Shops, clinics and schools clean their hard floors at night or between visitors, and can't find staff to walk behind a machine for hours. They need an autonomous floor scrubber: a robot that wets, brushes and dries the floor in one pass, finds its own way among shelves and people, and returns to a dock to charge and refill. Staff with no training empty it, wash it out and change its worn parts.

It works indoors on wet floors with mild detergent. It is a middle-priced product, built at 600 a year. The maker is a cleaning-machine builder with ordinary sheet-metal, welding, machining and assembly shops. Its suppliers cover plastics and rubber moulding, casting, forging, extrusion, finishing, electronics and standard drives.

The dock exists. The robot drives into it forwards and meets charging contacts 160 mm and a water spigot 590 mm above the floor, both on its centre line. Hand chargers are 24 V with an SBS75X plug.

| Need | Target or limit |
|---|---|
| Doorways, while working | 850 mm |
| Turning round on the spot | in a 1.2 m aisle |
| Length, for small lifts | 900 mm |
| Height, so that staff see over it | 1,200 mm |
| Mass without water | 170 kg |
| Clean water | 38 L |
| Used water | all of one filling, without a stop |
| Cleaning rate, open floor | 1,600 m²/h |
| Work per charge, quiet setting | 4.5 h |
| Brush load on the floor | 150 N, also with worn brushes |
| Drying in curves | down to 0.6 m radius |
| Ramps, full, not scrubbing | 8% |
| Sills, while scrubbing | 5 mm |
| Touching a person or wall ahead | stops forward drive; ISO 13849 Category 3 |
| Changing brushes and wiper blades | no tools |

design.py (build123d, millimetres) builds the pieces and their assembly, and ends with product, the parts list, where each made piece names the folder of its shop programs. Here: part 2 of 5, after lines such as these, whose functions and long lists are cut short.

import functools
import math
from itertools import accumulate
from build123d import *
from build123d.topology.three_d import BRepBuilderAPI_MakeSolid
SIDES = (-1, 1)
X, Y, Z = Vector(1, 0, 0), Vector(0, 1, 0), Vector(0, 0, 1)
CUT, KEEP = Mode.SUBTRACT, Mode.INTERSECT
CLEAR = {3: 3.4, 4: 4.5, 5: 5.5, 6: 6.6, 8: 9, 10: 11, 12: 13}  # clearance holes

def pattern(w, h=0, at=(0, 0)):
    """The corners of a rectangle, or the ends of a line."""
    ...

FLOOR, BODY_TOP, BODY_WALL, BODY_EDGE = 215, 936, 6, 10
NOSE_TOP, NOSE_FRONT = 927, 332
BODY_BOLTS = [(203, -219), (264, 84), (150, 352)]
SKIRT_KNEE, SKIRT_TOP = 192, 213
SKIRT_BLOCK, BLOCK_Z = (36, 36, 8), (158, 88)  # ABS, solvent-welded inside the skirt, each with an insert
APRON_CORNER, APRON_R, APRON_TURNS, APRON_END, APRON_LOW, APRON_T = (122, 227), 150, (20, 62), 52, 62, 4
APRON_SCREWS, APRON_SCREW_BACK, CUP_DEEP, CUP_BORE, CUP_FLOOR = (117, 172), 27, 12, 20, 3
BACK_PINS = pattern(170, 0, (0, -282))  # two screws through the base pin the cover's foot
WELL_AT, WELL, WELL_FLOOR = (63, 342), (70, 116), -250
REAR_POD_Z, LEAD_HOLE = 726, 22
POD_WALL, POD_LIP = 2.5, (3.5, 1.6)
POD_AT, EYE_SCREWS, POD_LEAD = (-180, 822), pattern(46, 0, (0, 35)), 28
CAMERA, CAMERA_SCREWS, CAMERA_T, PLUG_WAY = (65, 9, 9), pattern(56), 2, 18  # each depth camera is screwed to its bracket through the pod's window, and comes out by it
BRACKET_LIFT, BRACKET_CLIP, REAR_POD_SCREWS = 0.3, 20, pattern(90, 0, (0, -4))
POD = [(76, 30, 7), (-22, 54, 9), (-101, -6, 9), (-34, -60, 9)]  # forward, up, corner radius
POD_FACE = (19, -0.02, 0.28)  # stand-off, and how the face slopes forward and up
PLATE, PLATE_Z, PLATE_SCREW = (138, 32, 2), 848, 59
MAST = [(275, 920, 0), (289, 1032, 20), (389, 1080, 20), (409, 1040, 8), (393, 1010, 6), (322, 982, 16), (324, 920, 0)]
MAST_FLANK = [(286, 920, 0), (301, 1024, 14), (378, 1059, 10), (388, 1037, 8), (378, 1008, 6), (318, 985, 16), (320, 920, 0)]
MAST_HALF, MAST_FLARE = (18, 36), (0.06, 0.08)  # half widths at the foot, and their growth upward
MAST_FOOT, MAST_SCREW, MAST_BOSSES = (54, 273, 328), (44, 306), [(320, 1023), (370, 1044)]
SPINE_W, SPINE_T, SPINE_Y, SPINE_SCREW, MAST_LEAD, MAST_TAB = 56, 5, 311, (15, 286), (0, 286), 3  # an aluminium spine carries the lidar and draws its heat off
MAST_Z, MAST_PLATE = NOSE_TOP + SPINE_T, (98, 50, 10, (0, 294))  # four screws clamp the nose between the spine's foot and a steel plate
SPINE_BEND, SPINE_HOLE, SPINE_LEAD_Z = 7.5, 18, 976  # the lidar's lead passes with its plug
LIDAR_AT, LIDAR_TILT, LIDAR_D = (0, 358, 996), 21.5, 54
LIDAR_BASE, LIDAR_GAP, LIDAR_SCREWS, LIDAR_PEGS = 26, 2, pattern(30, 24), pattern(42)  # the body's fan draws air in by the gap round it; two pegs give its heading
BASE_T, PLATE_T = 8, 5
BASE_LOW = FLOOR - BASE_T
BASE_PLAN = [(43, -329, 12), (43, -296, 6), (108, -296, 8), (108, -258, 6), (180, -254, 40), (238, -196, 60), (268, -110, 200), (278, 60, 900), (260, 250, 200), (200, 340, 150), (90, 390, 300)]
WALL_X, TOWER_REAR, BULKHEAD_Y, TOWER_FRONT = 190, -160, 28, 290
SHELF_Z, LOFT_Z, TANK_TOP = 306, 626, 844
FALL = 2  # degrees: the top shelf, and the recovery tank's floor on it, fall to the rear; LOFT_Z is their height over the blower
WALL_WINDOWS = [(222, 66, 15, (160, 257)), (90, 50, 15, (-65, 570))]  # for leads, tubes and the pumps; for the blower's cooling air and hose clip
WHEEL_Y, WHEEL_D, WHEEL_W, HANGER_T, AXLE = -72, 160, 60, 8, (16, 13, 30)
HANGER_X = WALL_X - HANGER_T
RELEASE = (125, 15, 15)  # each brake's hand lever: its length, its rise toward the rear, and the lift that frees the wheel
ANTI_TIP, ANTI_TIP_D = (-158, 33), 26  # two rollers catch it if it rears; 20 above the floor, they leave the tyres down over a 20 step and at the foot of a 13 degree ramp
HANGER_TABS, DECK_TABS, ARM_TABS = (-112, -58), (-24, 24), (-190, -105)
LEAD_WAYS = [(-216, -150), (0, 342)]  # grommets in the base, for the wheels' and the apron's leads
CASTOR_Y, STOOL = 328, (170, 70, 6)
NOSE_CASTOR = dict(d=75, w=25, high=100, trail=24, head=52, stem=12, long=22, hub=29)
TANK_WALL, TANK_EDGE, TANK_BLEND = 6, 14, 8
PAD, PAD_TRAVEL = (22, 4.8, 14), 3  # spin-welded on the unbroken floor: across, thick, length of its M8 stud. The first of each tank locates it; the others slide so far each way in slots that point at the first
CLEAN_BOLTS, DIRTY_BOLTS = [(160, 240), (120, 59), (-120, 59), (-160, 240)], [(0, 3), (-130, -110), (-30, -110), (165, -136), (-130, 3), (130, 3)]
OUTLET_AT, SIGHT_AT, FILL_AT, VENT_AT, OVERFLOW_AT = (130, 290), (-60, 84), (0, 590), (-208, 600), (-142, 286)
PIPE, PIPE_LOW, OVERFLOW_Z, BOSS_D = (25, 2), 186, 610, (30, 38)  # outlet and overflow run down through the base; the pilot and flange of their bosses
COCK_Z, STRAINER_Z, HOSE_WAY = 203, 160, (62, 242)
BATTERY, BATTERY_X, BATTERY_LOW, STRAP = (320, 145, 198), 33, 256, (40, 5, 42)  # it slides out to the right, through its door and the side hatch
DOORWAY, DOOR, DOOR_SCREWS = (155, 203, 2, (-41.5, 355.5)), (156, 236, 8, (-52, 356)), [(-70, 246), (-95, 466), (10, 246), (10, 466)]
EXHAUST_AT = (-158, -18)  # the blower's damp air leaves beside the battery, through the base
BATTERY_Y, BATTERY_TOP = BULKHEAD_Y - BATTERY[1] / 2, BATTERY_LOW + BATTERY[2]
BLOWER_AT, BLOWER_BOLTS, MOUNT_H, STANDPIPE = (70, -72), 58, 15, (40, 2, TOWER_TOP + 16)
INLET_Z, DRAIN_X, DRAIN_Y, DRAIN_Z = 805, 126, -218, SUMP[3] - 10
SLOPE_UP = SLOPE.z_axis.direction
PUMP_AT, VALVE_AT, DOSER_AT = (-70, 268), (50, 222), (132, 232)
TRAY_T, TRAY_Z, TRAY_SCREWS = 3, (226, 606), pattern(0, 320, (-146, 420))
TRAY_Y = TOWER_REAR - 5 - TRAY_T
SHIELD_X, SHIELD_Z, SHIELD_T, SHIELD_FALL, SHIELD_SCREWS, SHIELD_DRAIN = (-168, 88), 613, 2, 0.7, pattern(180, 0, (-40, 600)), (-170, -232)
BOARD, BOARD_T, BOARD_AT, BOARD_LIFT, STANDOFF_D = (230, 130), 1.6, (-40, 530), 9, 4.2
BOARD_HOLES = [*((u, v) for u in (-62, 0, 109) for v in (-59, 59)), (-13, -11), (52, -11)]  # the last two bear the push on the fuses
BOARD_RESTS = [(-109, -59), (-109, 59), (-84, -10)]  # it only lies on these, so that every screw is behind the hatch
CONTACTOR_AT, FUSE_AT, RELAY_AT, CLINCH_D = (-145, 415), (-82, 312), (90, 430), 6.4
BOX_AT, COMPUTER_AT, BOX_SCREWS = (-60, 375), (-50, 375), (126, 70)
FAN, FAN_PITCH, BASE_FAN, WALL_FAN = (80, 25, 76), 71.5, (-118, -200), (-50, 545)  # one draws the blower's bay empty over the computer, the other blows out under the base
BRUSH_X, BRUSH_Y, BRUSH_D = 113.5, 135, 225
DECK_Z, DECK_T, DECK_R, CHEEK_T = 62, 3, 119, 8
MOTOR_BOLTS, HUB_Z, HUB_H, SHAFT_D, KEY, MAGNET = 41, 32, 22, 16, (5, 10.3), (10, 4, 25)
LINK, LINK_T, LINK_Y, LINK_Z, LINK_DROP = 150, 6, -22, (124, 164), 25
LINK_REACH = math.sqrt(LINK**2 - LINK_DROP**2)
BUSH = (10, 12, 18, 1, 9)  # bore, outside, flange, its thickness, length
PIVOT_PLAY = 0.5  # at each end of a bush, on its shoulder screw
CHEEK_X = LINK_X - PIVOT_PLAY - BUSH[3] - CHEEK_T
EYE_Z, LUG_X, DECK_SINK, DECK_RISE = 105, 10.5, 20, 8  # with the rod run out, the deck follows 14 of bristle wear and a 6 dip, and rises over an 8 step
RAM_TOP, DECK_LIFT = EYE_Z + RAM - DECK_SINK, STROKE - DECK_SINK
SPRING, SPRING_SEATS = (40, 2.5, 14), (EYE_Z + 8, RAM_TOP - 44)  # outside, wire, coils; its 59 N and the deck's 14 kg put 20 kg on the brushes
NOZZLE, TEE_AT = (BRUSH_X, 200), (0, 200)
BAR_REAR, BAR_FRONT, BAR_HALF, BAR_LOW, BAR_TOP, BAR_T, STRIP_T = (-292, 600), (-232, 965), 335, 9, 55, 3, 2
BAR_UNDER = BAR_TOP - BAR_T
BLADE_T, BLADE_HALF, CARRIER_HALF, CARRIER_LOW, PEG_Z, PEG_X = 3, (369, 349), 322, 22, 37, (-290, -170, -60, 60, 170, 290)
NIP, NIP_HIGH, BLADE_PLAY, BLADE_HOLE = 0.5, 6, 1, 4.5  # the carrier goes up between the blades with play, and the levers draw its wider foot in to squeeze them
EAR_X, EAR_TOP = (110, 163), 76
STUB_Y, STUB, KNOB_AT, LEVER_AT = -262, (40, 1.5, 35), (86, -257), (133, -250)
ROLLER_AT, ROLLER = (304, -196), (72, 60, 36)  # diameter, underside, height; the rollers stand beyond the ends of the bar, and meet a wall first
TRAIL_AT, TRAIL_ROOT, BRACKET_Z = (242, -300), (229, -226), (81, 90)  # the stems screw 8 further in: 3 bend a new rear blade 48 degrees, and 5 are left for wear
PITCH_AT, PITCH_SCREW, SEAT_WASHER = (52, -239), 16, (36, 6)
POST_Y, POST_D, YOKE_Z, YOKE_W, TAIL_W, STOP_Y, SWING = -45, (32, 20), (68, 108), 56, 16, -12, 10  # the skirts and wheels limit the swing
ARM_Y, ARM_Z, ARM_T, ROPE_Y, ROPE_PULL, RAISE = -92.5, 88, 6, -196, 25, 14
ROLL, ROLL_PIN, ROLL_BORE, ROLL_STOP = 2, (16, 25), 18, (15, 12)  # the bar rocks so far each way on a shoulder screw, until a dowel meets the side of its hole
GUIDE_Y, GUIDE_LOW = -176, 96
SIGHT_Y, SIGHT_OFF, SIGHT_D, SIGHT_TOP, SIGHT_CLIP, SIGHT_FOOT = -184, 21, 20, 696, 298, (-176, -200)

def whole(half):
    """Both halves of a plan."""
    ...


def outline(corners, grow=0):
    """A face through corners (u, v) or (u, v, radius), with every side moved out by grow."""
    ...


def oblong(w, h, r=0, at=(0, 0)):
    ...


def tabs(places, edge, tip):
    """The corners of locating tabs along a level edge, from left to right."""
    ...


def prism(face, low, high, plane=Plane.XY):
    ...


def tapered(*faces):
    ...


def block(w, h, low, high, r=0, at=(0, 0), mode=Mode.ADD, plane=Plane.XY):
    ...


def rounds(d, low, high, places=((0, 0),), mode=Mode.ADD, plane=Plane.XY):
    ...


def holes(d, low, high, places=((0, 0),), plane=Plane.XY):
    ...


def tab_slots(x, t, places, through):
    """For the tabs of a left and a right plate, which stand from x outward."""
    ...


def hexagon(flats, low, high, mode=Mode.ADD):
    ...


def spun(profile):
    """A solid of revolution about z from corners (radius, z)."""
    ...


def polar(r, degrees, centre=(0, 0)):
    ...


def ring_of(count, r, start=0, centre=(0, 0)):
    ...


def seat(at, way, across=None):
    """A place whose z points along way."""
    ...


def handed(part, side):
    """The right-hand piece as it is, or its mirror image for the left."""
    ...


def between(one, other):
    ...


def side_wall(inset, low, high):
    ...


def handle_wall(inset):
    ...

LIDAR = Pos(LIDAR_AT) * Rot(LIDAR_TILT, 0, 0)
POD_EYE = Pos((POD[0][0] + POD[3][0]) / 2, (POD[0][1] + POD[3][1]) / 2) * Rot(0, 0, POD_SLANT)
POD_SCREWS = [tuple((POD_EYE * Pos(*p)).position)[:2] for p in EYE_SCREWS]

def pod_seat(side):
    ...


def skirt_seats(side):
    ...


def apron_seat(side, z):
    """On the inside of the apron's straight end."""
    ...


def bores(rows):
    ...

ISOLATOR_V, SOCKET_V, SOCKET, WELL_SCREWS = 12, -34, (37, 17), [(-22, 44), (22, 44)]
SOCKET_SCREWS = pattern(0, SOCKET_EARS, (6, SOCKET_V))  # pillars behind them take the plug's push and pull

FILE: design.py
def rear_pod_form(wall):
    solid = prism(outline([(-49, -12, 0), (-14, 30.5, 8), (58, -12, 0)], -wall), -80, 80, Plane.YZ)
    for side in SIDES:
        solid = solid.split(Plane((side * 66, 0, 0), z_dir=(side, 0, 0.1)).offset(-wall), keep=Keep.BOTTOM)
    return solid.fillet(7.5 - wall, [e for e in solid.edges() if abs(e.center().X) > 40 and e.center().Z > 0])


REAR_EYE = seat((0, -23.5, 18.6), (0, -42, 35), X)


def screw_bosses(places, low, form):  # they stand on the camera's bracket
    for u, v in places:
        add(Solid.make_cone(4, 4.7, 50, Plane((u, v, low))) & form(1))
        add(Solid.make_cone(1.75, 1.25, 50, Plane((u, v, low - 1))) & form(POD_WALL), mode=CUT)


def make_rear_pod():
    with BuildPart() as pod:
        add(rear_pod_form(0))
        add(rear_pod_form(POD_WALL), mode=CUT)
        split(bisect_by=Plane.XY)
        add(tapered(outline(oblong(69, 13, 2, (0, -24.5))), Pos(0, 0, 30) * outline(oblong(69, 13, 2, (0, -24.5)), -0.6)), mode=CUT)  # the camera looks down through here
        screw_bosses(REAR_POD_SCREWS, CAMERA_T, rear_pod_form)
    return pod.part


def pod_form(wall):
    """A side pod in its seat's coordinates: x forward, y up, z out."""
    solid = tapered(Pos(0, 0, -24 - wall) * outline(POD, 1 - wall), Pos(0, 0, 46 - wall) * outline(POD, -1.5 - wall))
    high, forward, up = POD_FACE
    solid = solid.split(Plane((0, 0, high), z_dir=(forward, up, 1)).offset(-wall), keep=Keep.BOTTOM)
    return solid.fillet(5 - wall, solid.faces().sort_by(Axis.Z)[-1].edges())


@functools.cache
def pod_ground():
    """The trunk and handle under a side pod."""
    near = pod_seat(1) * Solid.make_box(230, 160, 80, Plane((-130, -85, -50)))
    return pod_seat(1).inverse() * ((near & handle_wall(-0.1)) + (near & side_wall(-0.1, 600, 1000))).solid()


def pod_window():
    return POD_EYE * tapered(Pos(0, 0, -24) * outline(oblong(70, 16)), Pos(0, 0, 14) * outline(oblong(67, 13)))


def side_pod(side):
    with BuildPart() as pod:
        add(pod_form(0))
        add(tapered(Pos(0, 0, -24) * outline(POD, POD_LIP[0]), Pos(0, 0, 12) * outline(POD, POD_LIP[0] - 1)) & (Pos(0, 0, POD_LIP[1]) * pod_ground()))
        add(pod_form(POD_WALL), mode=CUT)
        screw_bosses(POD_SCREWS, BRACKET_LIFT + CAMERA_T, pod_form)
        add(pod_window(), mode=CUT)
        add(pod_ground(), mode=CUT)
    return handed(pod.part, side)


def make_left_pod():
    return side_pod(-1)


def make_right_pod():
    return side_pod(1)


@functools.cache
def mast_form(wall):
    """The right half of the mast: a flat back, a broad chamfer and a flank."""
    def rim(corners, grow, half, flare):
        slant = Plane((half, 0, NOSE_TOP), x_dir=Y, z_dir=(1, 0, -flare))
        return slant * outline([(y, (z - NOSE_TOP - 3 * wall * (r == 0)) * math.hypot(1, flare), r) for y, z, r in corners], grow)
    return tapered(rim(MAST, -wall, -wall, 0), rim(MAST, -0.5 - wall, MAST_HALF[0] - 0.3 * wall, MAST_FLARE[0]), rim(MAST_FLANK, -0.8 * wall, MAST_HALF[1] - wall, MAST_FLARE[1]))


def mast_foot():
    (half, rear, front), middle = MAST_FOOT, MAST_Z + MAST_TAB / 2 + 0.2
    return tapered(Plane.YZ * outline(oblong(front - rear, MAST_TAB + 0.4, 0, ((front + rear) / 2, middle))), Plane.YZ.offset(half) * outline(oblong(front - rear - 10, MAST_TAB - 0.6, 0, ((front + rear) / 2 - 5, middle))))


def lidar_seat():
    return LIDAR * Solid.make_cylinder(LIDAR_D / 2 + LIDAR_GAP, 16, Plane.XY.offset(-8))


def mast_wells():
    return [Solid.make_cone(5, 5.6, 50, Plane((POD_WALL, *p), z_dir=X)) for p in MAST_BOSSES]


def mast_moulding(side):
    with BuildPart() as shell:
        add(mast_form(0).split(Plane.XY.offset(MAST_Z + 1), keep=Keep.TOP))
        add(mast_foot())
        add(mast_form(POD_WALL), mode=CUT)
        for p in MAST_BOSSES:  # two screws from the right draw the shells shut round the spine
            r, bore = (7, (2.7, 2.6)) if side > 0 else (4.2, (2.1, 1.7))
            add(Solid.make_cone(r, r + 0.6, 50, Plane((0, *p), z_dir=X)) & mast_form(1))
            add(Solid.make_cone(*bore, 44 if side < 0 else 3, Plane((0, *p), z_dir=X)) & mast_form(POD_WALL), mode=CUT)
        add([lidar_seat(), *(mast_wells() if side > 0 else [])], mode=CUT)
    return shell.part


def mast_shell(side):
    moulding = mast_moulding(side)
    with BuildPart() as shell:
        add(moulding)
        holes(CLEAR[5], MAST_Z, MAST_Z + 6, [MAST_SCREW])
    return handed(shell.part, side)


def make_left_mast_shell():
    return mast_shell(-1)


def make_right_mast_shell():
    return mast_shell(1)


def spine_sheet():
    """Foot, upright and head; the head's underside is the lidar's seat."""
    r, turn, seat_at = SPINE_BEND, 90 - LIDAR_TILT, (LIDAR * Pos(0, 0, LIDAR_BASE)).position
    reach, tilt, knee = seat_at.Y - SPINE_Y, math.radians(LIDAR_TILT), r * math.tan(math.radians(turn / 2))
    upright = seat_at.Z - reach * math.tan(tilt) - knee - MAST_Z - r
    return [SPINE_Y - SPINE_T - r - MAST_FOOT[1], (90, r), upright, (-turn, r), reach / math.cos(tilt) - knee + 24], SPINE_T, (MAST_FOOT[1], NOSE_TOP), 0


SPINE_NOTCH = oblong(16, 2 * (MAST_LEAD[1] + 7 - MAST_FOOT[1]), 6, (0, MAST_FOOT[1]))


def spine_wing(side):
    """The foot runs on forward at each side of the upright."""
    (half, rear, front), root, fold = MAST_FOOT, SPINE_W / 2, SPINE_Y - 2 * SPINE_T - SPINE_BEND
    return [(side * x, *rest) for x, *rest in ((root, rear), (half, rear), (half, front - 9, 3), (root + SPINE_T, front - 6, 2), (root + SPINE_T, fold), (root, fold))]


def make_mast_spine():
    with BuildPart() as spine:
        add(prism(section(*spine_sheet()), -SPINE_W / 2, SPINE_W / 2, Plane.YZ))
        add([prism(outline(spine_wing(s)), NOSE_TOP, MAST_Z) for s in SIDES])
        holes(CLEAR[5], NOSE_TOP, MAST_Z, whole([MAST_SCREW, SPINE_SCREW]))
        add(prism(outline(SPINE_NOTCH), NOSE_TOP, MAST_Z), mode=CUT)
        holes(SPINE_HOLE, -SPINE_Y, SPINE_T - SPINE_Y, [(0, SPINE_LEAD_Z)], Plane.XZ)
        for d, places in ((CLEAR[3], LIDAR_SCREWS), (3, LIDAR_PEGS)):
            holes(d, LIDAR_BASE, LIDAR_BASE + SPINE_T, places, Plane(LIDAR))
    return spine.part


def make_mast_plate():
    with BuildPart() as plate:
        add(prism(outline(oblong(*MAST_PLATE)), 0, PLATE_T))
        holes(5, 0, PLATE_T, whole([MAST_SCREW, SPINE_SCREW]))
        holes(SPINE_HOLE, 0, PLATE_T, [MAST_LEAD])
    return plate.part


def camera_sheet(eye, long):
    """A base on the wall, bent up behind a camera whose lens face is at eye."""
    t, look = CAMERA_T, eye.z_axis.direction
    back, rise = eye.position - look * CAMERA[2], look.cross(X)
    turn = 180 - rise.get_angle(Y)
    knee, slant = 2 * t * math.tan(math.radians(turn / 2)), back.Z / rise.Z
    return [slant + CAMERA[1] / 2 - knee, (turn, t), long], t, tuple(back + rise * CAMERA[1] / 2)[1:], -turn


def camera_bracket(eye, wide, long, screws, lead_at):  # it sets the camera's aim and spreads its heat
    with BuildPart() as bracket:
        add(prism(section(*camera_sheet(eye, long)), -wide / 2, wide / 2, Plane.YZ))
        chamfer(bracket.edges().filter_by(Axis.Z).group_by(Axis.Y)[-1], BRACKET_CLIP)
        block(PLUG_WAY, 100, -1, 30, 0, (0, lead_at - 50), CUT)
        holes(4.5, 0, CAMERA_T, screws)
        holes(3, -CAMERA[2] - CAMERA_T, -CAMERA[2], CAMERA_SCREWS, Plane(eye))
    return bracket.part


SIDE_EYE = seat((0, 2.5, 8), -Y, X)
SIDE_BRACKET = (SIDE_EYE, 66, 48, EYE_SCREWS, POD_LEAD + 9)
REAR_BRACKET = (REAR_EYE * Pos(0, 0, -POD_WALL), 112, 44, REAR_POD_SCREWS, LEAD_HOLE / 2)


def make_camera_bracket():
    return camera_bracket(*SIDE_BRACKET)


def make_rear_camera_bracket():
    return camera_bracket(*REAR_BRACKET)


def make_rear_plate():
    w, h, t = PLATE
    with BuildPart() as plate:
        add(prism(outline(whole([(36, 3 - h / 2), (38, -h / 2), (w / 2, -h / 2, 2), (w / 2, h / 2, 2)])), 0, t))
        block(3, 20, 0, t, 1, (16, 1), CUT)
        block(15, 2.2, 0, t, 1, (4, -2), CUT)
        holes(CLEAR[5], 0, t, pattern(2 * PLATE_SCREW))
    return plate.part


# ---------------------------------------------------------------- bent and rolled sections
def section(legs, t, start=(0, 0), heading=0):
    """A sheet seen edge on. A leg is a length, or (degrees, inside radius); the metal lies to the left."""
    at, faces = Vector(*start), ([], [])
    for leg in legs:
        way, left = Vector(*polar(1, heading)), Vector(*polar(1, heading + 90))
        if isinstance(leg, tuple):
            turn, r = leg
            axis = Axis(at + left * (r + t if turn > 0 else -r), Z)
            for edges, p in zip(faces, (at, at + left * t)):
                edges.append(Edge.make_three_point_arc(p, *(axis.position + (p - axis.position).rotate(Axis.Z, turn * k) for k in (0.5, 1))))
            heading += turn
        else:
            for edges, p in zip(faces, (at, at + left * t)):
                edges.append(Edge.make_line(p, p + way * leg))
        at = faces[0][-1] @ 1
    return Face(Wire([*faces[0], *faces[1], Edge.make_line(faces[0][0] @ 0, faces[1][0] @ 0), Edge.make_line(at, faces[1][-1] @ 1)]))


def channel(wide, high, t, r, low=0):
    """The section of a U of these outside sizes."""
    return [high - r - t, (90, r), wide - 2 * (r + t), (90, r), high - r - t], t, (-wide / 2, low + high), -90


APRON_NOSE_R = APRON_CORNER[0] / math.cos(math.radians(APRON_TURNS[1])) + APRON_R


def apron_legs(inset, end):
    corner = (APRON_TURNS[1] - APRON_TURNS[0], APRON_R - inset)
    return [end, corner, (180 - 2 * APRON_TURNS[1], APRON_NOSE_R - inset), corner, end]


def apron_sheet(out, t, end):
    return (apron_legs(t - out, end), t, polar(end, APRON_TURNS[0] - 90, polar(APRON_R + out, APRON_TURNS[0], APRON_CORNER)), APRON_TURNS[0] + 90)


def make_apron():
    with BuildPart() as apron:
        add(prism(section(*apron_sheet(0, APRON_T, APRON_END)), APRON_LOW, SKIRT_TOP))
        bores([(apron_seat(s, z) * Pos(0, 0, APRON_T), CUP_BORE, 13) for s in SIDES for z in APRON_SCREWS])
        bores([(DOCK * Pos(u, v), d, 13) for u, v, d in DOCK_HOLES])
        bores([(p, 5, 8) for p in cap_seats()])
        for place, (w, h, r) in APRON_WINDOWS:
            add(place * tapered(*(Pos(0, 0, z) * outline(oblong(w * (1 + (z + APRON_T / 2) / APRON_NOSE_R), h, r)) for z in (-10, 1))), mode=CUT)
    return apron.part


DOCK = seat((0, APRON_CORNER[1] + APRON_NOSE_R - (APRON_NOSE_R - APRON_R) * math.sin(math.radians(APRON_TURNS[1])), 160), Y, -X)
DOCK_WINDOW, DOCK_SCREWS, BUMPER_LEAD = (40, 52, 4), pattern(0, 66), (0, -83)
DOCK_HOLES = [(*BUMPER_LEAD, 14), *((*p, CLEAR[5]) for p in DOCK_SCREWS)]
APRON_WINDOWS = [(DOCK, DOCK_WINDOW), (DOCK * Pos(0, -12, -APRON_NOSE_R) * Rot(0, -19, 0) * Pos(0, 0, APRON_NOSE_R), (90, 96, 15))]  # for the dock's contacts, and for a hand at the strainer
END_CAP, CAP_BACK = (26, 28, 17), 38


def cap_seats():
    return [apron_seat(s, APRON_LOW + 15) * Pos(s * (APRON_SCREW_BACK - CAP_BACK), 0, APRON_T) for s in SIDES]


def make_screw_cup():
    with BuildPart() as cup:
        rounds(CUP_BORE + 4, 0, CUP_DEEP)
        holes(CUP_BORE, CUP_FLOOR, CUP_DEEP)
        holes(CLEAR[6], 0, CUP_FLOOR)
    return cup.part


def make_apron_post():
    with BuildPart() as post:
        block(36, BASE_LOW - 100, 0, BASE_T, 0, (0, (BASE_LOW + 100) / 2))
        holes(6, 0, BASE_T, [(0, z) for z in APRON_SCREWS])
    return post.part


BRACKET_W, SKIRT_SCREW = 36, 38

def bracket_sheet(heights):
    """Under the base, down past the skirt's brow, and on to the lowest block."""
    knee, drop = [(45, 6), 16, (45, 6), 36], BASE_LOW - min(heights) + SKIRT_BLOCK[1] / 2
    return [drop - section(knee, PLATE_T, heading=90).bounding_box().max.Y, *knee], PLATE_T, (0, -drop), 90


def skirt_bracket(heights):
    sheet = bracket_sheet(heights)
    with BuildPart() as bracket:
        add(prism(section(*sheet), -BRACKET_W / 2, BRACKET_W / 2, Plane.ZY))
        holes(CLEAR[5], -1, PLATE_T + 1, [(0, -SKIRT_SCREW)], Plane.XZ)
        holes(CLEAR[5], -PLATE_T, 0, [(0, z - BASE_LOW) for z in heights])
    return bracket.part


def make_skirt_bracket():
    return skirt_bracket(BLOCK_Z[:1])


def make_skirt_stay():
    return skirt_bracket(BLOCK_Z)


def make_skirt_block():
    w, h, t = SKIRT_BLOCK
    with BuildPart() as pad:
        block(w, h, -t, 0)
        holes(6, -t, 0)
    return pad.part


# ---------------------------------------------------------------- frame
def skirt_screws():
    return [(p * Pos(0, 0, -SKIRT_SCREW)).position for s in SIDES for p in skirt_seats(s)]


STRAP_SCREW = (BATTERY_Y - 18, BATTERY_TOP + 28)
UNIT_SCREWS = {"pump": pattern(70, 64, PUMP_AT)[1:3], "valve": pattern(48, 0, (VALVE_AT[0], VALVE_AT[1] - 14)), "doser": pattern(50, 30, DOSER_AT)[1:3]}  # from below
FOOT_TAP = 9


def base_taps():
    return [*((p.X, p.Y) for p in skirt_screws()), *pattern(56, 0, (0, ROPE_Y))]


def fan_port(at, t):
    holes(FAN[2], 0, t, [at])
    holes(4, 0, t, pattern(FAN_PITCH, FAN_PITCH, at))


def make_base_plate():
    with BuildPart() as plate:
        add(prism(outline(whole(BASE_PLAN)), 0, BASE_T))
        for s in SIDES:
            block(116, 116, 0, BASE_T, 45, (s * BRUSH_X, BRUSH_Y), CUT)  # the brush motors rise into these
        block(76, 126, 0, BASE_T, 20, (0, 117), CUT)  # deck actuator
        holes(38, 0, BASE_T, [(0, ROPE_Y), EXHAUST_AT])
        holes(44, 0, BASE_T, [(DRAIN_X, DRAIN_Y)])
        holes(PIPE[0] + 8, 0, BASE_T, [OUTLET_AT, OVERFLOW_AT])
        holes(24, 0, BASE_T, [HOSE_WAY])
        holes(20, 0, BASE_T, [SHIELD_DRAIN])
        holes(6, 0, BASE_T, BACK_PINS)
        holes(32, 0, BASE_T, LEAD_WAYS)
        holes(18, 0, BASE_T, [(VALVE_AT[0], VALVE_AT[1] - 14)])  # the valve's outlet
        holes(16, 0, BASE_T, [SIGHT_FOOT])
        holes(20, 0, BASE_T, CLEAN_BOLTS)  # a socket's way to the tank's nuts
        holes(16.2, 0, BASE_T, [(0, POST_Y)])
        holes(CLEAR[6], 0, BASE_T, whole(BODY_BOLTS))
        holes(CLEAR[5], 0, BASE_T, [p for row in UNIT_SCREWS.values() for p in row])
        holes(5, 0, BASE_T, base_taps())
        fan_port(BASE_FAN, BASE_T)
        tab_slots(HANGER_X, HANGER_T, HANGER_TABS, BASE_T)
    return plate.part


def under_shelf(y):
    """The top shelf's underside."""
    return LOFT_Z - PLATE_T / SLOPE_UP.Z + (y - BLOWER_AT[1]) * math.tan(math.radians(FALL))


def pad_slots(places):
    fixed, wide = Vector(*places[0]), PAD[0] + 1
    holes(wide, 0, PLATE_T, places[:1])
    for p in places[1:]:
        block(wide + 2 * PAD_TRAVEL, wide, 0, PLATE_T, wide / 2, mode=CUT, plane=Plane((*p, 0), x_dir=Vector(*p) - fixed, z_dir=Z))


def frame_wall(door):
    front, step = BULKHEAD_Y + PLATE_T, SHELF_Z - PLATE_T
    with BuildPart() as wall:
        add(prism(outline([(TOWER_REAR, FLOOR), (TOWER_FRONT, FLOOR), (TOWER_FRONT, step), (front, step), *((y, under_shelf(y)) for y in (front, TOWER_REAR))]), 0, PLATE_T))
        for w, h, r, at in [WALL_WINDOWS[0], DOORWAY] if door else WALL_WINDOWS:
            block(w, h, 0, PLATE_T, r, at, CUT)
        block(CLEAR[5], 11, 0, PLATE_T, CLEAR[5] / 2, STRAP_SCREW, CUT)  # the strap is set down on the battery in this slot
        holes(5, 0, PLATE_T, [*TRAY_SCREWS, *(DOOR_SCREWS if door else pattern(*BOX_SCREWS, BOX_AT))])
        if door:
            fan_port(WALL_FAN, PLATE_T)
    return wall.part


def make_side_wall():
    return frame_wall(door=False)


def make_door_wall():
    return frame_wall(door=True)


def make_battery_door():
    with BuildPart() as door:
        add(prism(outline(oblong(*DOOR)), 0, PLATE_T))
        holes(CLEAR[5], 0, PLATE_T, DOOR_SCREWS)
        holes(5, 0, PLATE_T, pattern(*BOX_SCREWS, COMPUTER_AT))
    return door.part


def make_bulkhead():
    with BuildPart() as plate:
        add(prism(outline(whole([(WALL_X, FLOOR), (WALL_X, under_shelf(BULKHEAD_Y))])), 0, PLATE_T))
        block(240, 138, 0, PLATE_T, 15, (0, 544), CUT)
        block(30, 26, 0, PLATE_T, 8, (-182, 282), CUT)  # level hose
    return plate.part


def make_tank_shelf():
    with BuildPart() as shelf:
        add(prism(outline(whole([(215, BULKHEAD_Y + PLATE_T, 5), (215, 270, 30), (140, 326, 30)])), 0, PLATE_T))
        pad_slots(CLEAN_BOLTS)
        holes(BOSS_D[1] + 8, 0, PLATE_T, [OUTLET_AT, OVERFLOW_AT])
        holes(54, 0, PLATE_T, [SIGHT_AT])
    return shelf.part


def make_top_shelf():
    with BuildPart() as shelf:
        add(prism(outline(whole([(205, TOWER_REAR, 10), (205, -10, 10), (WALL_X + PLATE_T, 0, 10), (WALL_X + PLATE_T, BULKHEAD_Y + PLATE_T, 3)])), 0, PLATE_T))
        pad_slots(DIRTY_BOLTS)
        holes(64, 0, PLATE_T, [BLOWER_AT])
        holes(5, 0, PLATE_T, ring_of(3, BLOWER_BOLTS + 22, 90, BLOWER_AT))
    return shelf.part


def axle_section(play=0):
    return Face(Wire.make_circle((AXLE[0] + play) / 2)) & outline(oblong(AXLE[1] + play, 30))


def make_wheel_hanger():
    y, z = ANTI_TIP
    heel = [(WHEEL_Y - 52, WHEEL_D / 2 + 4, 40), (y - 13, z, 9), (y - 3, z - 13, 9)]
    with BuildPart() as hanger:
        add(prism(outline([*tabs(HANGER_TABS, BASE_LOW, FLOOR - 2)[::-1], (WHEEL_Y - 62, BASE_LOW), *heel, (WHEEL_Y - 26, WHEEL_D / 2 - 26, 20), (WHEEL_Y + 20, WHEEL_D / 2 - 26, 20), (LINK_Y + 17, LINK_Z[0] - 12, 15), (LINK_Y + 17, BASE_LOW)]), 0, HANGER_T))
        add(prism(Pos(WHEEL_Y, WHEEL_D / 2) * axle_section(0.25).face(), 0, HANGER_T), mode=CUT)  # the flats take the motor's torque
        block(AXLE[1] + 0.25, 40, 0, HANGER_T, 0, (WHEEL_Y, WHEEL_D / 2 - 20), CUT)  # the wheel drops out with nut and plug on its cable
        holes(8, 0, HANGER_T, [ANTI_TIP, *((LINK_Y, z) for z in LINK_Z)])
    return hanger.part


def make_cross_member():
    with BuildPart() as plate:
        add(prism(outline(whole([(HANGER_X, BASE_LOW), (HANGER_X, 125), (HANGER_X - 15, 125, 10), (HANGER_X - 70, 170, 40)])), 0, BASE_T))
    return plate.part


def make_swing_stop():
    half = (STOP_Y + BASE_T - POST_Y) * math.tan(math.radians(SWING)) + TAIL_W / 2 / math.cos(math.radians(SWING))
    with BuildPart() as plate:
        add(prism(outline(whole([(60, BASE_LOW), (36, YOKE_Z[1] - 22, 5), (half, YOKE_Z[1] - 22, 2), (half, YOKE_Z[1] + 6, 3)])), 0, BASE_T))
    return plate.part


STOOL_SHEET = channel(STOOL[0], BASE_LOW - NOSE_CASTOR["high"], STOOL[2], 8)


def make_castor_stool():
    with BuildPart() as stool:
        add(prism(section(*STOOL_SHEET), -STOOL[1] / 2, STOOL[1] / 2, Plane.XZ))
        holes(CLEAR[12], 0, STOOL[2])
    return stool.part


def make_actuator_lug():
    with BuildPart() as lug:
        add(prism(outline(whole([(18, SHELF_Z - PLATE_T - RAM_TOP), (10, -11, 8)])), 0, PLATE_T))
        holes(6.3, 0, PLATE_T)
    return lug.part


POST_LOW, POST_SHOULDER, JOURNAL, POST_HOLE = YOKE_Z[0] - 1.7, YOKE_Z[1] + 1.6, POST_D[1] / 2 - 0.05, (22, 18)
POST_PROFILE = [(JOURNAL - 1, POST_LOW), (JOURNAL, POST_LOW + 1), (JOURNAL, POST_SHOULDER), (POST_D[0] / 2, POST_SHOULDER), (POST_D[0] / 2, BASE_LOW), (8, BASE_LOW), (8, FLOOR - 2), (7, FLOOR - 1)]


def make_swing_post():
    with BuildPart() as post:
        add(spun([(0, POST_LOW), *POST_PROFILE, (0, POST_PROFILE[-1][1])]))
        holes(6.8, POST_LOW, POST_LOW + POST_HOLE[0])
        holes(8, POST_LOW, POST_LOW + POST_HOLE[1])
    return post.part


SEAT_SHEET, SEAT_X = channel(160, BATTERY_LOW - FLOOR, 3, 4), (BATTERY_X - BATTERY[0] / 2 - 13, WALL_X - 1)


def make_battery_stool():  # lifts the battery over the side hatch's sill
    with BuildPart() as stool:
        add(prism(section(*SEAT_SHEET), *SEAT_X, Plane.YZ))
    return stool.part


def make_battery_frame():  # the bulkhead and the door are its other two sides
    left, rear = BATTERY_X - BATTERY[0] / 2 - 0.5, -BATTERY[1] / 2 - 0.8
    with BuildPart() as frame:
        add(prism(outline([(left - 12, rear - 12, 10), (WALL_X - 10, rear - 12, 3), (WALL_X - 10, rear, 3), (left, rear, 5), (left, -20, 3), (left - 12, -20, 3)]), 0, PLATE_T))
    return frame.part


STRAP_SHEET = channel(2 * WALL_X, STRAP[2], STRAP[1], 6)


def make_battery_strap():
    with BuildPart() as strap:
        add(prism(section(*STRAP_SHEET), -STRAP[0] / 2, STRAP[0] / 2, Plane.XZ))
        holes(5, -WALL_X, WALL_X, [(0, STRAP_SCREW[1] - BATTERY_TOP)], Plane.YZ)
    return strap.part


TRAY = Plane((0, TRAY_Y, 0), x_dir=X, z_dir=-Y)
TRAY_HALF = WALL_X + PLATE_T + TRAY_T
TRAY_SHEET = channel(2 * TRAY_HALF, 32, TRAY_T, 4, TRAY_Y)
UNIT_NUTS, PILLARS = [*pattern(62, 0, CONTACTOR_AT), *pattern(0, 106, FUSE_AT), *pattern(62, 0, RELAY_AT)], [(WELL_AT[0] + u, WELL_AT[1] + v) for u, v in WELL_SCREWS + SOCKET_SCREWS]
TRAY_NUTS = UNIT_NUTS + PILLARS
STANDOFFS = [(BOARD_AT[0] + u, BOARD_AT[1] + v) for u, v in BOARD_HOLES + BOARD_RESTS]
SHIELD = Pos(sum(SHIELD_X) / 2, TRAY_Y + TRAY_T, SHIELD_Z) * Rot(0, -SHIELD_FALL, 0)
SHIELD_HALF = (SHIELD_X[1] - SHIELD_X[0]) / 2
SHIELD_SHEET = ([17, (94, 2), 58, (-64, 2), 11], SHIELD_T, (SHIELD_T, -20), 90)
SHIELD_SEATS = [seat((x, TRAY_Y + TRAY_T + SHIELD_T, z), Y) for x, z in SHIELD_SCREWS]
TRAY_WINDOWS = [(70, 74, 10, (-15, 405)), (40, 40, 10, (150, 540)), (20, 28, 8, (-173, 271))]  # the battery's terminals, blower leads, level hose


def make_electronics_tray():
    with BuildPart() as tray:
        add(prism(section(*TRAY_SHEET), *TRAY_Z))
        holes(CLEAR[5], -TRAY_HALF, TRAY_HALF, TRAY_SCREWS, Plane.YZ)
        holes(CLINCH_D, -TRAY_T, 0, TRAY_NUTS, TRAY)
        holes(STANDOFF_D, -TRAY_T, 0, STANDOFFS, TRAY)
        holes(4, -TRAY_T, 0, SHIELD_SCREWS, TRAY)
        for window in TRAY_WINDOWS:
            add(prism(outline(oblong(*window)), -TRAY_T, 0, TRAY), mode=CUT)
    return tray.part


def make_drip_shield():
    with BuildPart() as shield:
        add(prism(section(*SHIELD_SHEET), -SHIELD_HALF, SHIELD_HALF, Plane.YZ))
        bores([(SHIELD.inverse() * p, CLEAR[4], 5) for p in SHIELD_SEATS])
    return shield.part


def make_control_board():
    with BuildPart() as board:
        block(*BOARD, 0, BOARD_T)
        holes(3.2, 0, BOARD_T, BOARD_HOLES + BOARD_RESTS)
    return board.part


# ---------------------------------------------------------------- scrub deck
MOTOR_SCREWS = [p for s in SIDES for p in ring_of(4, MOTOR_BOLTS, 45, (s * BRUSH_X, BRUSH_Y))]


def make_deck_plate():
    with BuildPart() as deck:
        block(2 * (BRUSH_X + DECK_R), 2 * DECK_R, 0, DECK_T, DECK_R, (0, BRUSH_Y))
        holes(50.3, 0, DECK_T, pattern(2 * BRUSH_X, 0, (0, BRUSH_Y)))  # the gearboxes' pilots
        holes(CLEAR[6], 0, DECK_T, MOTOR_SCREWS)
        holes(13, 0, DECK_T, [*whole([NOZZLE]), TEE_AT])
        tab_slots(CHEEK_X, CHEEK_T, [LINK_Y + LINK_REACH + y for y in DECK_TABS], DECK_T)
    return deck.part


def band_sheet(r, t):
    return [BRUSH_X - 0.5, (180, r), 2 * BRUSH_X, (180, r), BRUSH_X - 0.5], t, (0.5, BRUSH_Y - r - t)


RIM, GUARD = (DECK_R, 1.5, 40, DECK_Z + DECK_T), (DECK_R + 1.5, 2, 12, 58)  # inside radius, thickness, low, high


def deck_band(r, t, low, high):
    with BuildPart() as band:
        add(prism(section(*band_sheet(r, t)), low, high))
    return band.part


def make_deck_rim():
    return deck_band(*RIM)


def make_splash_guard():
    return deck_band(*GUARD)


def make_deck_cheek():
    with BuildPart() as cheek:
        add(prism(outline([*tabs(DECK_TABS, DECK_Z + DECK_T, DECK_Z), *whole([(40, DECK_Z + DECK_T), (12, LINK_Z[1] - LINK_DROP + 15, 11)])]), 0, CHEEK_T))
        holes(8, 0, CHEEK_T, [(0, z - LINK_DROP) for z in LINK_Z])
    return cheek.part


def make_deck_lug():
    ledge = SPRING_SEATS[0]
    with BuildPart() as lug:
        add(prism(outline(whole([(22, DECK_Z + DECK_T), (22, ledge, 2), (7, ledge), (6, ledge + 5, 2)])), 0, PLATE_T))  # the tongue centres the spring
        block(6.3, 6.3 + DECK_SINK + DECK_RISE, 0, PLATE_T, 3.15, (0, EYE_Z - (DECK_SINK + DECK_RISE) / 2), CUT)  # with the rod run out, its pin floats in this slot
    return lug.part


def make_deck_link():
    with BuildPart() as link:
        block(LINK + 26, 26, 0, LINK_T, 13, (LINK / 2, 0))
        holes(BUSH[1], 0, LINK_T, [(0, 0), (LINK, 0)])
    return link.part


def lobes(grow=0):
    return outline([c for a in (90, 210, 330) for c in ((*polar(39, a - 17), 8), (*polar(39, a + 17), 8), (*polar(19, a + 60), 12))], grow)


def make_brush_hub():
    with BuildPart() as hub:
        add(prism(lobes(), 0, HUB_H))
        chamfer(hub.edges().group_by(Axis.Z)[0], 1)
        holes(SHAFT_D, 0, HUB_H)
        block(KEY[1], KEY[0], 0, HUB_H, 0, (KEY[1] / 2, 0), CUT)  # DIN 6885 keyway
        holes(MAGNET[0] + 0.1, 0, MAGNET[1], ring_of(3, MAGNET[2], 90))
    return hub.part


# ---------------------------------------------------------------- squeegee
def arc_centre(arc):
    return (0, arc[0] + arc[1])


def arc_angle(arc, x, inset=0):
    return math.degrees(math.asin(x / (arc[1] - inset)))


def arc_edge(arc, inset, half):
    return Edge.make_three_point_arc(*(polar(arc[1] - inset, k * arc_angle(arc, half, inset) - 90, arc_centre(arc)) for k in (-1, 0, 1)))


def crescent(inset, half):
    return between(arc_edge(BAR_REAR, inset, half), arc_edge(BAR_FRONT, -inset, half - 4))


def arc_seat(arc, inset, degrees, z):
    """On an arc's convex side."""
    out = Vector(*polar(1, degrees - 90))
    return seat(Vector(*arc_centre(arc), z) + out * (arc[1] - inset), out, Z.cross(out))


# arc, how far its convex face lies inside that arc, thickness, half width, underside
REAR_STRIP, FRONT_STRIP = (BAR_REAR, 0, STRIP_T, BAR_HALF, BAR_LOW), (BAR_FRONT, -STRIP_T, STRIP_T, BAR_HALF - 5, CARRIER_LOW)
REAR_BLADE, FRONT_BLADE = (BAR_REAR, STRIP_T, BLADE_T, BLADE_HALF[0], 0), (BAR_FRONT, -STRIP_T - BLADE_T, BLADE_T, BLADE_HALF[1], 0)
NOTCHES, NOTCH = range(-280, 281, 80), (6, 12)


def arc_sheet(arc, inset, t, right, left=None):
    start, end = (arc_angle(arc, x, inset) for x in (-right if left is None else left, right))
    return [(end - start, arc[1] - inset - t)], t, polar(arc[1] - inset, start - 90, arc_centre(arc)), start


def arc_strip(arc, inset, t, half, low, high):
    add(prism(section(*arc_sheet(arc, inset, t, half)), low, high))


def peg_seats(blade):
    """Where the pegs leave the carrier."""
    arc, inset = blade[:2]
    return [arc_seat(arc, inset + BLADE_T, arc_angle(arc, x), PEG_Z) if arc is BAR_REAR else arc_seat(arc, inset, arc_angle(arc, 0.8 * x), PEG_Z) * Rot(180, 0, 0) for x in PEG_X]


def peg_holes():
    return [(p, 4.9, 10.5) for p in peg_seats(REAR_BLADE) + peg_seats(FRONT_BLADE)]


def notch_seats():
    return [arc_seat(*FRONT_BLADE[:2], arc_angle(BAR_FRONT, x), 0) for x in NOTCHES]


def make_bar_top():
    with BuildPart() as top:
        add(prism(crescent(STRIP_T, BAR_HALF - 1), 0, BAR_T))
        holes(STUB[0] + 0.2, 0, BAR_T, [(0, STUB_Y)])
        holes(CLEAR[8], 0, BAR_T, whole([LEVER_AT]))
        holes(8.2, 0, BAR_T, whole([ROLLER_AT]))
    return top.part


def make_bar_rear_strip():
    with BuildPart() as strip:
        arc_strip(*REAR_STRIP, BAR_TOP)
        for s in SIDES:
            add(prism(section(*arc_sheet(*REAR_STRIP[:3], *(s * x for x in EAR_X[::-s]))), BAR_TOP, EAR_TOP))
    return strip.part


def make_bar_front_strip():
    with BuildPart() as strip:
        arc_strip(*FRONT_STRIP, BAR_TOP)
    return strip.part


def make_rear_blade():  # both blades trail bent on the floor at work; they are drawn upright
    with BuildPart() as blade:
        arc_strip(*REAR_BLADE, BAR_UNDER)
        bores([(p, BLADE_HOLE, 3) for p in peg_seats(REAR_BLADE)])
    return blade.part


def make_front_blade():
    with BuildPart() as blade:
        arc_strip(*FRONT_BLADE, BAR_UNDER)
        bores([(p, BLADE_HOLE, 3) for p in peg_seats(FRONT_BLADE)])
        for place in notch_seats():  # water and air get in here
            block(NOTCH[0], 2 * NOTCH[1], -5, 1, 0, mode=CUT, plane=Plane(place))
    return blade.part


CARRIER_FOOT, CARRIER_HEAD = STRIP_T + BLADE_T - NIP, STRIP_T + BLADE_T + BLADE_PLAY


def make_blade_carrier():
    knee = CARRIER_LOW + NIP_HIGH
    with BuildPart() as carrier:
        add(prism(crescent(CARRIER_FOOT, CARRIER_HALF), CARRIER_LOW, BAR_UNDER))
        for arc, way in ((BAR_REAR, -1), (BAR_FRONT, 1)):
            ramp = [(0, knee - CARRIER_FOOT), (CARRIER_HEAD, knee + NIP + BLADE_PLAY), (CARRIER_HEAD, BAR_TOP), (0, BAR_TOP)]
            add(Pos(*arc_centre(arc)) * spun([(arc[1] + way * inset, z) for inset, z in ramp]), mode=CUT)
        holes(STUB[0] - 4, CARRIER_LOW, BAR_UNDER, [(0, STUB_Y)])
        holes(8, CARRIER_LOW, BAR_UNDER, whole([LEVER_AT]))
        bores(peg_holes())
    return carrier.part


def tube(d, wall, long):
    with BuildPart() as pipe:
        rounds(d, 0, long)
        holes(d - 2 * wall, 0, long)
    return pipe.part


def make_suction_stub():
    return tube(*STUB)


STANDPIPE_LONG = STANDPIPE[2] - (LOFT_Z - PLATE_T - MOUNT_H - 15)


def make_standpipe():
    return tube(*STANDPIPE[:2], STANDPIPE_LONG)


OUTLET_LONG, OVERFLOW_LONG = SHELF_Z + TANK_WALL - PIPE_LOW, OVERFLOW_Z - PIPE_LOW


def make_outlet_pipe():
    return tube(*PIPE, OUTLET_LONG)


def make_overflow_pipe():
    return tube(*PIPE, OVERFLOW_LONG)


BRIDGE_SHEET = ([13.5, (90, 4), 38, (90, 4), 13.5], 3, (26, 0), 90)
SLEEVE = (16, 3, 17.5)  # takes the lever's clamping force under the bridge
BRIDGE_W, BRIDGE_TOP = 36, BAR_TOP + SLEEVE[2] + BRIDGE_SHEET[1]


def make_lever_sleeve():
    return tube(*SLEEVE)


def make_lever_bridge():
    with BuildPart() as bridge:
        add(prism(section(*BRIDGE_SHEET), -BRIDGE_W / 2, BRIDGE_W / 2, Plane.XZ))
        holes(CLEAR[8], 10, 30)
    return bridge.part


TRAIL_REACH = math.dist(TRAIL_AT, TRAIL_ROOT)


def bracket_casting():
    low, high = BRACKET_Z
    with BuildPart() as bracket:
        add(prism(outline([(-20, low), (TRAIL_REACH - 26, low, 6), (TRAIL_REACH - 14, BAR_TOP), (TRAIL_REACH + 12, BAR_TOP), (TRAIL_REACH + 12, BAR_TOP + 4), (TRAIL_REACH + 2, BAR_TOP + 6, 4), (TRAIL_REACH - 14, high, 10), (-20, high)]), -30, 30, Plane.YZ))
        add(prism(outline(whole([(14, -16, 14), (23, TRAIL_REACH - 20), (23, TRAIL_REACH + 20)])), BAR_TOP, high), mode=KEEP)
    return bracket.part


def make_castor_bracket():
    casting = bracket_casting()
    with BuildPart() as bracket:
        add(casting)
        holes(10, *BRACKET_Z)
    return bracket.part


ROLLER_TOP, ROLLER_HUB = 111, (38, ROLLER[2] + 1.5)
SPINDLE_PROFILE = [(4, BAR_UNDER), (4, BAR_TOP), (9, BAR_TOP), (9, ROLLER[1] - 0.1), (5.95, ROLLER[1] - 0.1), (5.95, ROLLER_TOP), (4, ROLLER_TOP), (4, ROLLER_TOP + 9), (3, ROLLER_TOP + 10)]


def make_roller_post():
    with BuildPart() as post:
        add(spun([(0, BAR_UNDER), *SPINDLE_PROFILE, (0, SPINDLE_PROFILE[-1][1])]))
    return post.part


ROLLER_PROFILE = [(6.05, 0), (31, 0), (31, 4), (ROLLER[0] / 2, 6), (ROLLER[0] / 2, ROLLER[2] - 8), (31, ROLLER[2] - 6), (31, ROLLER[2] - 1), (30, ROLLER[2]),
                  (ROLLER_HUB[0] / 2, ROLLER[2]), (ROLLER_HUB[0] / 2, ROLLER_HUB[1]), (8, ROLLER_HUB[1]), (8, ROLLER_TOP - ROLLER[1] - 0.3), (6.05, ROLLER_TOP - ROLLER[1] - 0.3)]


def make_tip_roller():
    with BuildPart() as roller:
        add(spun(ROLLER_PROFILE))
    return roller.part


YOKE_BORE, PIVOT_HOLE, YOKE_REAR, BLOCK_T = 23, (13, 10), ARM_Y + ROLL_PIN[1] / 2, ROLL_PIN[1] - 3.2
ROLL_SEAT = seat((0, YOKE_REAR, ARM_Z), -Y, X)
DOWEL, DOWEL_SUNK = (6, 20), 10
STOP_HOLE = round(DOWEL[0] + 2 * math.hypot(*ROLL_STOP) * math.radians(ROLL), 1)


def yoke_plan():
    return outline(whole([(TAIL_W / 2, STOP_Y + BASE_T + 6, 3), (TAIL_W / 2, POST_Y + 20, 11), (YOKE_W / 2, POST_Y + 10, 8), (YOKE_W / 2, YOKE_REAR, 5)]))


def make_swing_yoke():
    with BuildPart() as yoke:
        add(prism(yoke_plan(), *YOKE_Z))
        holes(YOKE_BORE, *YOKE_Z, [(0, POST_Y)])
        holes(12, YOKE_REAR - POST_Y, 0, plane=Plane(ROLL_SEAT))
        holes(DOWEL[0], -DOWEL_SUNK - 1, 0, [ROLL_STOP], Plane(ROLL_SEAT))
    return yoke.part


def roll_block_edge():
    return outline(oblong(YOKE_W, YOKE_Z[1] - YOKE_Z[0], 4))


def make_roll_block():
    with BuildPart() as rocker:
        add(prism(roll_block_edge(), -BLOCK_T / 2, BLOCK_T / 2))
        holes(ROLL_BORE, -BLOCK_T, BLOCK_T)
        holes(STOP_HOLE, -BLOCK_T, BLOCK_T, [ROLL_STOP])
        for s in SIDES:
            side = Plane(seat((s * YOKE_W / 2, 0, 0), X * s))
            holes(6.8, -PIVOT_HOLE[0], 0, plane=side)
            holes(8, -PIVOT_HOLE[1], 0, plane=side)
    return rocker.part


ARM_HALF = YOKE_W / 2 + PIVOT_PLAY + BUSH[3] + ARM_T
CHEEK_TOP = ARM_Z + 14
ARM_CHEEK = [(ARM_Y + 14, BAR_TOP + ARM_T), (ARM_Y + 14, CHEEK_TOP, 12), (GUIDE_Y - 16, CHEEK_TOP, 8), (GUIDE_Y - 34, BAR_TOP + 12, 5), (GUIDE_Y - 34, BAR_TOP + ARM_T), *tabs(ARM_TABS, BAR_TOP + ARM_T, BAR_TOP + 1)]
ARM_PLAN = [(ARM_HALF + 40, ARM_Y + 14, 20), (130, -130, 30), (168, -208, 10), (101, KNOB_AT[1] + 36, 12), (101, KNOB_AT[1] - 20, 12), (44, KNOB_AT[1] - 24, 12), (30, STUB_Y + 34, 16)]


def make_squeegee_arm():
    with BuildPart() as arm:
        add(prism(outline(whole(ARM_PLAN)), 0, ARM_T))
        for x, y in whole([KNOB_AT]):  # open to the rear: a bar that snags pulls out from under the knobs
            block(CLEAR[8], 60 + CLEAR[8], 0, ARM_T, CLEAR[8] / 2, (x, y - 30), CUT)
        holes(6, 0, ARM_T, [(0, ROPE_Y), *whole([PITCH_AT])])
        tab_slots(ARM_HALF - ARM_T, ARM_T, ARM_TABS, ARM_T)
    return arm.part


def make_arm_cheek():
    with BuildPart() as cheek:
        add(prism(outline(ARM_CHEEK), 0, ARM_T))
        holes(BUSH[1], 0, ARM_T, [(ARM_Y, ARM_Z)])
    return cheek.part


def make_centring_guide():  # the arm's cheeks rise into this vee, which turns the bar clear of the skirts
    reach, lift = POST_Y - GUIDE_Y, math.radians(RAISE)
    free, held = (reach * math.tan(math.radians(a)) + ARM_HALF + 1 for a in (SWING + 1, 1.5))
    raised = ARM_Z + (ARM_Y - GUIDE_Y) * math.tan(lift) + (CHEEK_TOP - ARM_Z) / math.cos(lift)
    with BuildPart() as guide:
        add(prism(outline(whole([(held, BASE_LOW), (free + 13, raised, 20), (free + 13, GUIDE_LOW, 4), (free, GUIDE_LOW, 2), (free, CHEEK_TOP, 2), (held, raised, 2), (held, raised + 4, 2)])), 0, BASE_T))
    return guide.part

# ---------------------------------------------------------------- bought: fasteners
def button_screw(d, long):
    head, high = {3: (5.7, 1.65), 4: (7.6, 2.2), 5: (9.5, 2.75), 6: (10.5, 3.3), 8: (14, 4.4)}[d]
    with BuildPart() as screw:
        add(spun([(0, -long), (d / 2, -long), (d / 2, 0), (head / 2, 0), (head / 2, 0.3 * high), (0.4 * head, 0.7 * high), (0.22 * head, high), (0, high)]))
        hexagon(0.6 * d, 0.3 * high, high, CUT)
    return screw.part


def hex_screw(d, long, flats, high):
    with BuildPart() as screw:
        rounds(d, -long, 0)
        hexagon(flats, 0, high)
    return screw.part


def tapping_screw(d, long=13):
    return turned((0, -long), (0.1 * d, -long), (d / 2, 0.8 * d - long), (d / 2, 0), (0.95 * d, 0), (0.95 * d, 0.48 * d), (0.63 * d, 0.83 * d), (0, 0.83 * d))


def nut(d, flats, high, insert=0):
    with BuildPart() as body:
        hexagon(flats, 0, high)
        if insert:
            add(spun([(0, high), (0.47 * flats, high), (0.47 * flats, insert, 0.1 * d), (0, insert)]))
        holes(d, 0, insert or high)
    return body.part


def make_dome_nut():
    with BuildPart() as body:
        hexagon(13, 0, 6.4)
        add(spun([(0, 6.4), (6.15, 6.4), (6.15, 16, 6), (0, 16)]))
        holes(8, 0, 9.6)
    return body.part


def turned(*profile):
    with BuildPart() as piece:
        add(spun(list(profile)))
    return piece.part


def shoulder_screw(d, long, thread, tip):
    with BuildPart() as screw:
        add(spun([(0, -tip), (thread / 2, -tip), (thread / 2, 0), (d / 2 - 0.03, 0), (d / 2 - 0.03, long), (thread, long), (thread, long + 0.6 * d), (0, long + 0.6 * d)]))
        hexagon(d / 2, long + 0.2 * d, long + d, CUT)
    return screw.part


def bush(bore, seat, flange, thick, long):
    outside = seat + 0.06  # sold oversize for a reamed seat
    return turned((bore / 2, 0), (flange / 2, 0), (flange / 2, thick), (outside / 2, thick), (outside / 2, long), (bore / 2, long))


def grommet(bore, hole, wall):
    """Its lip catches behind the wall; pipe and hole each squeeze it by 0.3."""
    r = hole / 2
    return turned((bore / 2 - 0.3, -wall - 3), (r - 0.5, -wall - 3), (r + 1.2, -wall - 0.3), (r + 0.3, -wall - 0.3), (r + 0.3, 0), (r + 3.5, 0), (r + 3.5, 3), (bore / 2 - 0.3, 3))


def barb(d, wall):
    """Corners of a stem's barb, from its tip up, that catches behind a wall."""
    return [(d / 2 - 0.3, -wall - 3), (d / 2 + 0.4, -wall), (d / 2, -wall)]


def barbed_stem(d, wall):
    add(spun([(0, -wall - 3), *barb(d, wall), (d / 2, 0), (0, 0)]))


PIN_GRIP = 2 * (LUG_X + PLATE_T) + 0.2

def make_clevis_pin():
    return turned((0, -2), (5, -2), (5, 0), (3, 0), (3, PIN_GRIP), (2.5, PIN_GRIP), (2.5, PIN_GRIP + 0.75), (3, PIN_GRIP + 0.75), (3, PIN_GRIP + 2), (2.4, PIN_GRIP + 3), (0, PIN_GRIP + 3))


def make_e_clip():
    with BuildPart() as clip:
        rounds(11, 0, 0.7)
        holes(5, 0, 0.7)
        block(6, 4.1, 0, 0.7, 0, (3, 0), CUT)
    return clip.part


WELL_GAP = TRAY_Y - WELL_FLOOR - POD_WALL


def make_pillar():
    with BuildPart() as pillar:
        hexagon(8, 0, WELL_GAP)
        rounds(5, -6, 0)
        holes(5, WELL_GAP - 12, WELL_GAP)
    return pillar.part


def star_knob(d, thread, high):
    with BuildPart() as knob:
        add(prism(outline([c for a in range(0, 360, 60) for c in ((*polar(0.53 * d, a - 14), 0.1 * d), (*polar(0.53 * d, a + 14), 0.1 * d), (*polar(0.39 * d, a + 30), 0.07 * d))]), high - 12, high))
        fillet(knob.edges().group_by(Axis.Z)[-1], 2)
        rounds(thread + 9, 0, high - 12)
        holes(thread, 0, high - 7)
        holes(0.35 * d, high - 0.6, high)
    return knob.part


def make_pitch_screw():  # stands on its tip
    return turned((0, 0), (2, 0), (3, 1), (3, PITCH_SCREW), (6, PITCH_SCREW), (6, PITCH_SCREW + 10), (12, PITCH_SCREW + 10, 1), (12, PITCH_SCREW + 15, 1), (0, PITCH_SCREW + 15))


def make_spherical_washer():  # its cup and dome are drawn as one
    d, high = SEAT_WASHER
    return turned((5, 0), (d / 2, 0), (d / 2, high - 1, 1), (12, high - 1), (12, high), (4.2, high), (4.2, high - 2), (5, high - 2))


def make_clamping_lever():
    with BuildPart() as lever:
        rounds(17, 0, 21)
        add(prism(outline([(0, 10), (50, 12), (52, 6), (60, 6, 2), (60, 21, 4), (0, 21)]), -5, 5, Plane.XZ))
        holes(7, 19, 21)
        rounds(8, -45, 0)
    return lever.part


# ---------------------------------------------------------------- bought: wheels and drives
def castor_head(head, stem, long, **_):
    return turned((0, -8.4), (8.5, -8.4), (8.5, -6.4), (6, -6.4), (6, -4), (head / 2, -4), (head / 2, 0, 2), (stem / 2, 0), (stem / 2, long), (0, long))


def castor_fork(d, high, trail, head, hub, **_):
    axle = (-trail, d / 2 - high)
    with BuildPart() as fork:
        rounds(head, -6.2, -4.2)
        block(hub + 4, 0.7 * head, -6.2, -4.2)
        for low in (hub / 2, -hub / 2 - 2):
            add(prism(outline([(0.35 * head, -5), (-0.35 * head, -5), (axle[0] - 8, -16, 6), (axle[0] - 8, axle[1] - 8, 7), (axle[0] + 5, axle[1] - 8, 7)]), low, low + 2, Plane.YZ))
            rounds(10, *((low + 2, low + 4.5) if low > 0 else (low - 2.5, low)), [axle], plane=Plane.YZ)
        rounds(6, -hub / 2, hub / 2, [axle], plane=Plane.YZ)
        add(prism(outline(ring_of(6, 2.3, 0, axle)), -hub / 2 - 4.5, -hub / 2 - 2.5, Plane.YZ), mode=CUT)  # the axle bolt's socket
        holes(12.2, -7, -4)
    return fork.part


def castor_wheel(d, w, hub, **_):
    half = [(3.1, hub / 2 - 0.2), (7, hub / 2 - 0.2), (7, w / 4), (0.33 * d, w / 4), (0.35 * d, w / 2), (d / 2, w / 2, 0.22 * w)]
    return turned(*half, *((r, -z, *more) for r, z, *more in half[::-1]))


def make_wheel_stator():  # z runs outward from the hanger
    with BuildPart() as stator:
        add(spun([(0, 0), (15, 0), (15, 0.9), (13, 0.9), (13, 4.1), (15, 4.1), (15, 12), (55, 12), (55, WHEEL_W - 4), (0, WHEEL_W - 4)]))
        add(prism(axle_section().face(), -AXLE[2], 0))
    return stator.part


def make_brake_lever():  # turns the release cam on the stator's neck, and stays over centre
    long = RELEASE[0]
    with BuildPart() as lever:
        rounds(42, -1.5, 1.5)
        add(prism(outline([(0, -12), (long - 34, -6), (long - 30, -9), (long, -9, 6), (long, 9, 6), (long - 30, 9), (long - 34, 6), (0, 12)]), -1.5, 1.5))
        holes(26.1, -1.5, 1.5)
    return lever.part


def make_wheel_rotor():
    return turned((15.05, 5), (65, 5), (65, WHEEL_W + 3), (42, WHEEL_W + 3), (40, WHEEL_W + 9), (0, WHEEL_W + 9), (0, WHEEL_W - 3.8), (55.5, WHEEL_W - 3.8), (55.5, 11.8), (15.05, 11.8))


def make_wheel_tyre():
    return turned((65, 5), (WHEEL_D / 2, 5, 7), (WHEEL_D / 2, WHEEL_W + 5, 7), (65, WHEEL_W + 5))


def make_anti_tip_stud():
    with BuildPart() as stud:
        add(spun([(0, -HANGER_T), (4, -HANGER_T), (4, 0), (8, 0), (8, 1.5), (6, 1.5), (6, 13), (8, 13), (8, 15), (0, 15)]))
        hexagon(5, 10, 15, CUT)
    return stud.part


def make_anti_tip_roller():
    return turned((6.04, 1.6), (ANTI_TIP_D / 2, 1.6, 2), (ANTI_TIP_D / 2, 15.6, 2), (9, 15.6), (9, 12.9), (6.04, 12.9))


def make_brush_motor():  # stands on the deck
    with BuildPart() as motor:
        add(spun([(10.05, -3), (25, -3), (25, 0), (50, 0), (50, 52, 6), (40, 52), (40, 172, 4), (22, 172), (22, 186, 3), (0, 186), (0, 30.2), (15.2, 30.2), (15.2, 19.8), (10.05, 19.8)]))
        holes(6, 0, 14, ring_of(4, MOTOR_BOLTS, 45))
    return motor.part


def make_brush_shaft():
    low = HUB_Z - DECK_Z - DECK_T
    with BuildPart() as shaft:
        add(spun([(0, low + 0.3), (SHAFT_D / 2 - 0.01, low + 0.3), (SHAFT_D / 2 - 0.01, low + HUB_H), (10, low + HUB_H), (10, 20), (15, 20), (15, 30), (0, 30)]))
        block(10, KEY[0] - 0.02, low + 3, low + HUB_H - 1, 0, (5, 0))
        holes(6, low, low + 16)
    return shaft.part


def make_brush():
    with BuildPart() as brush:
        add(spun([(16, 24), (60, 24), (58, 0), (BRUSH_D / 2, 0), (BRUSH_D / 2 - 6, 24), (BRUSH_D / 2 - 4, 24), (BRUSH_D / 2 - 4, 40), (82, 46), (72, 46), (78, 36), (48, 36), (46, 46), (16, 46)]))
        add(prism(lobes(0.3), HUB_Z, 46), mode=CUT)
        holes(8, 0, 38, ring_of(12, 75))  # the spin drives the water under the gutter's lip, and down these holes between the tufts
    return brush.part
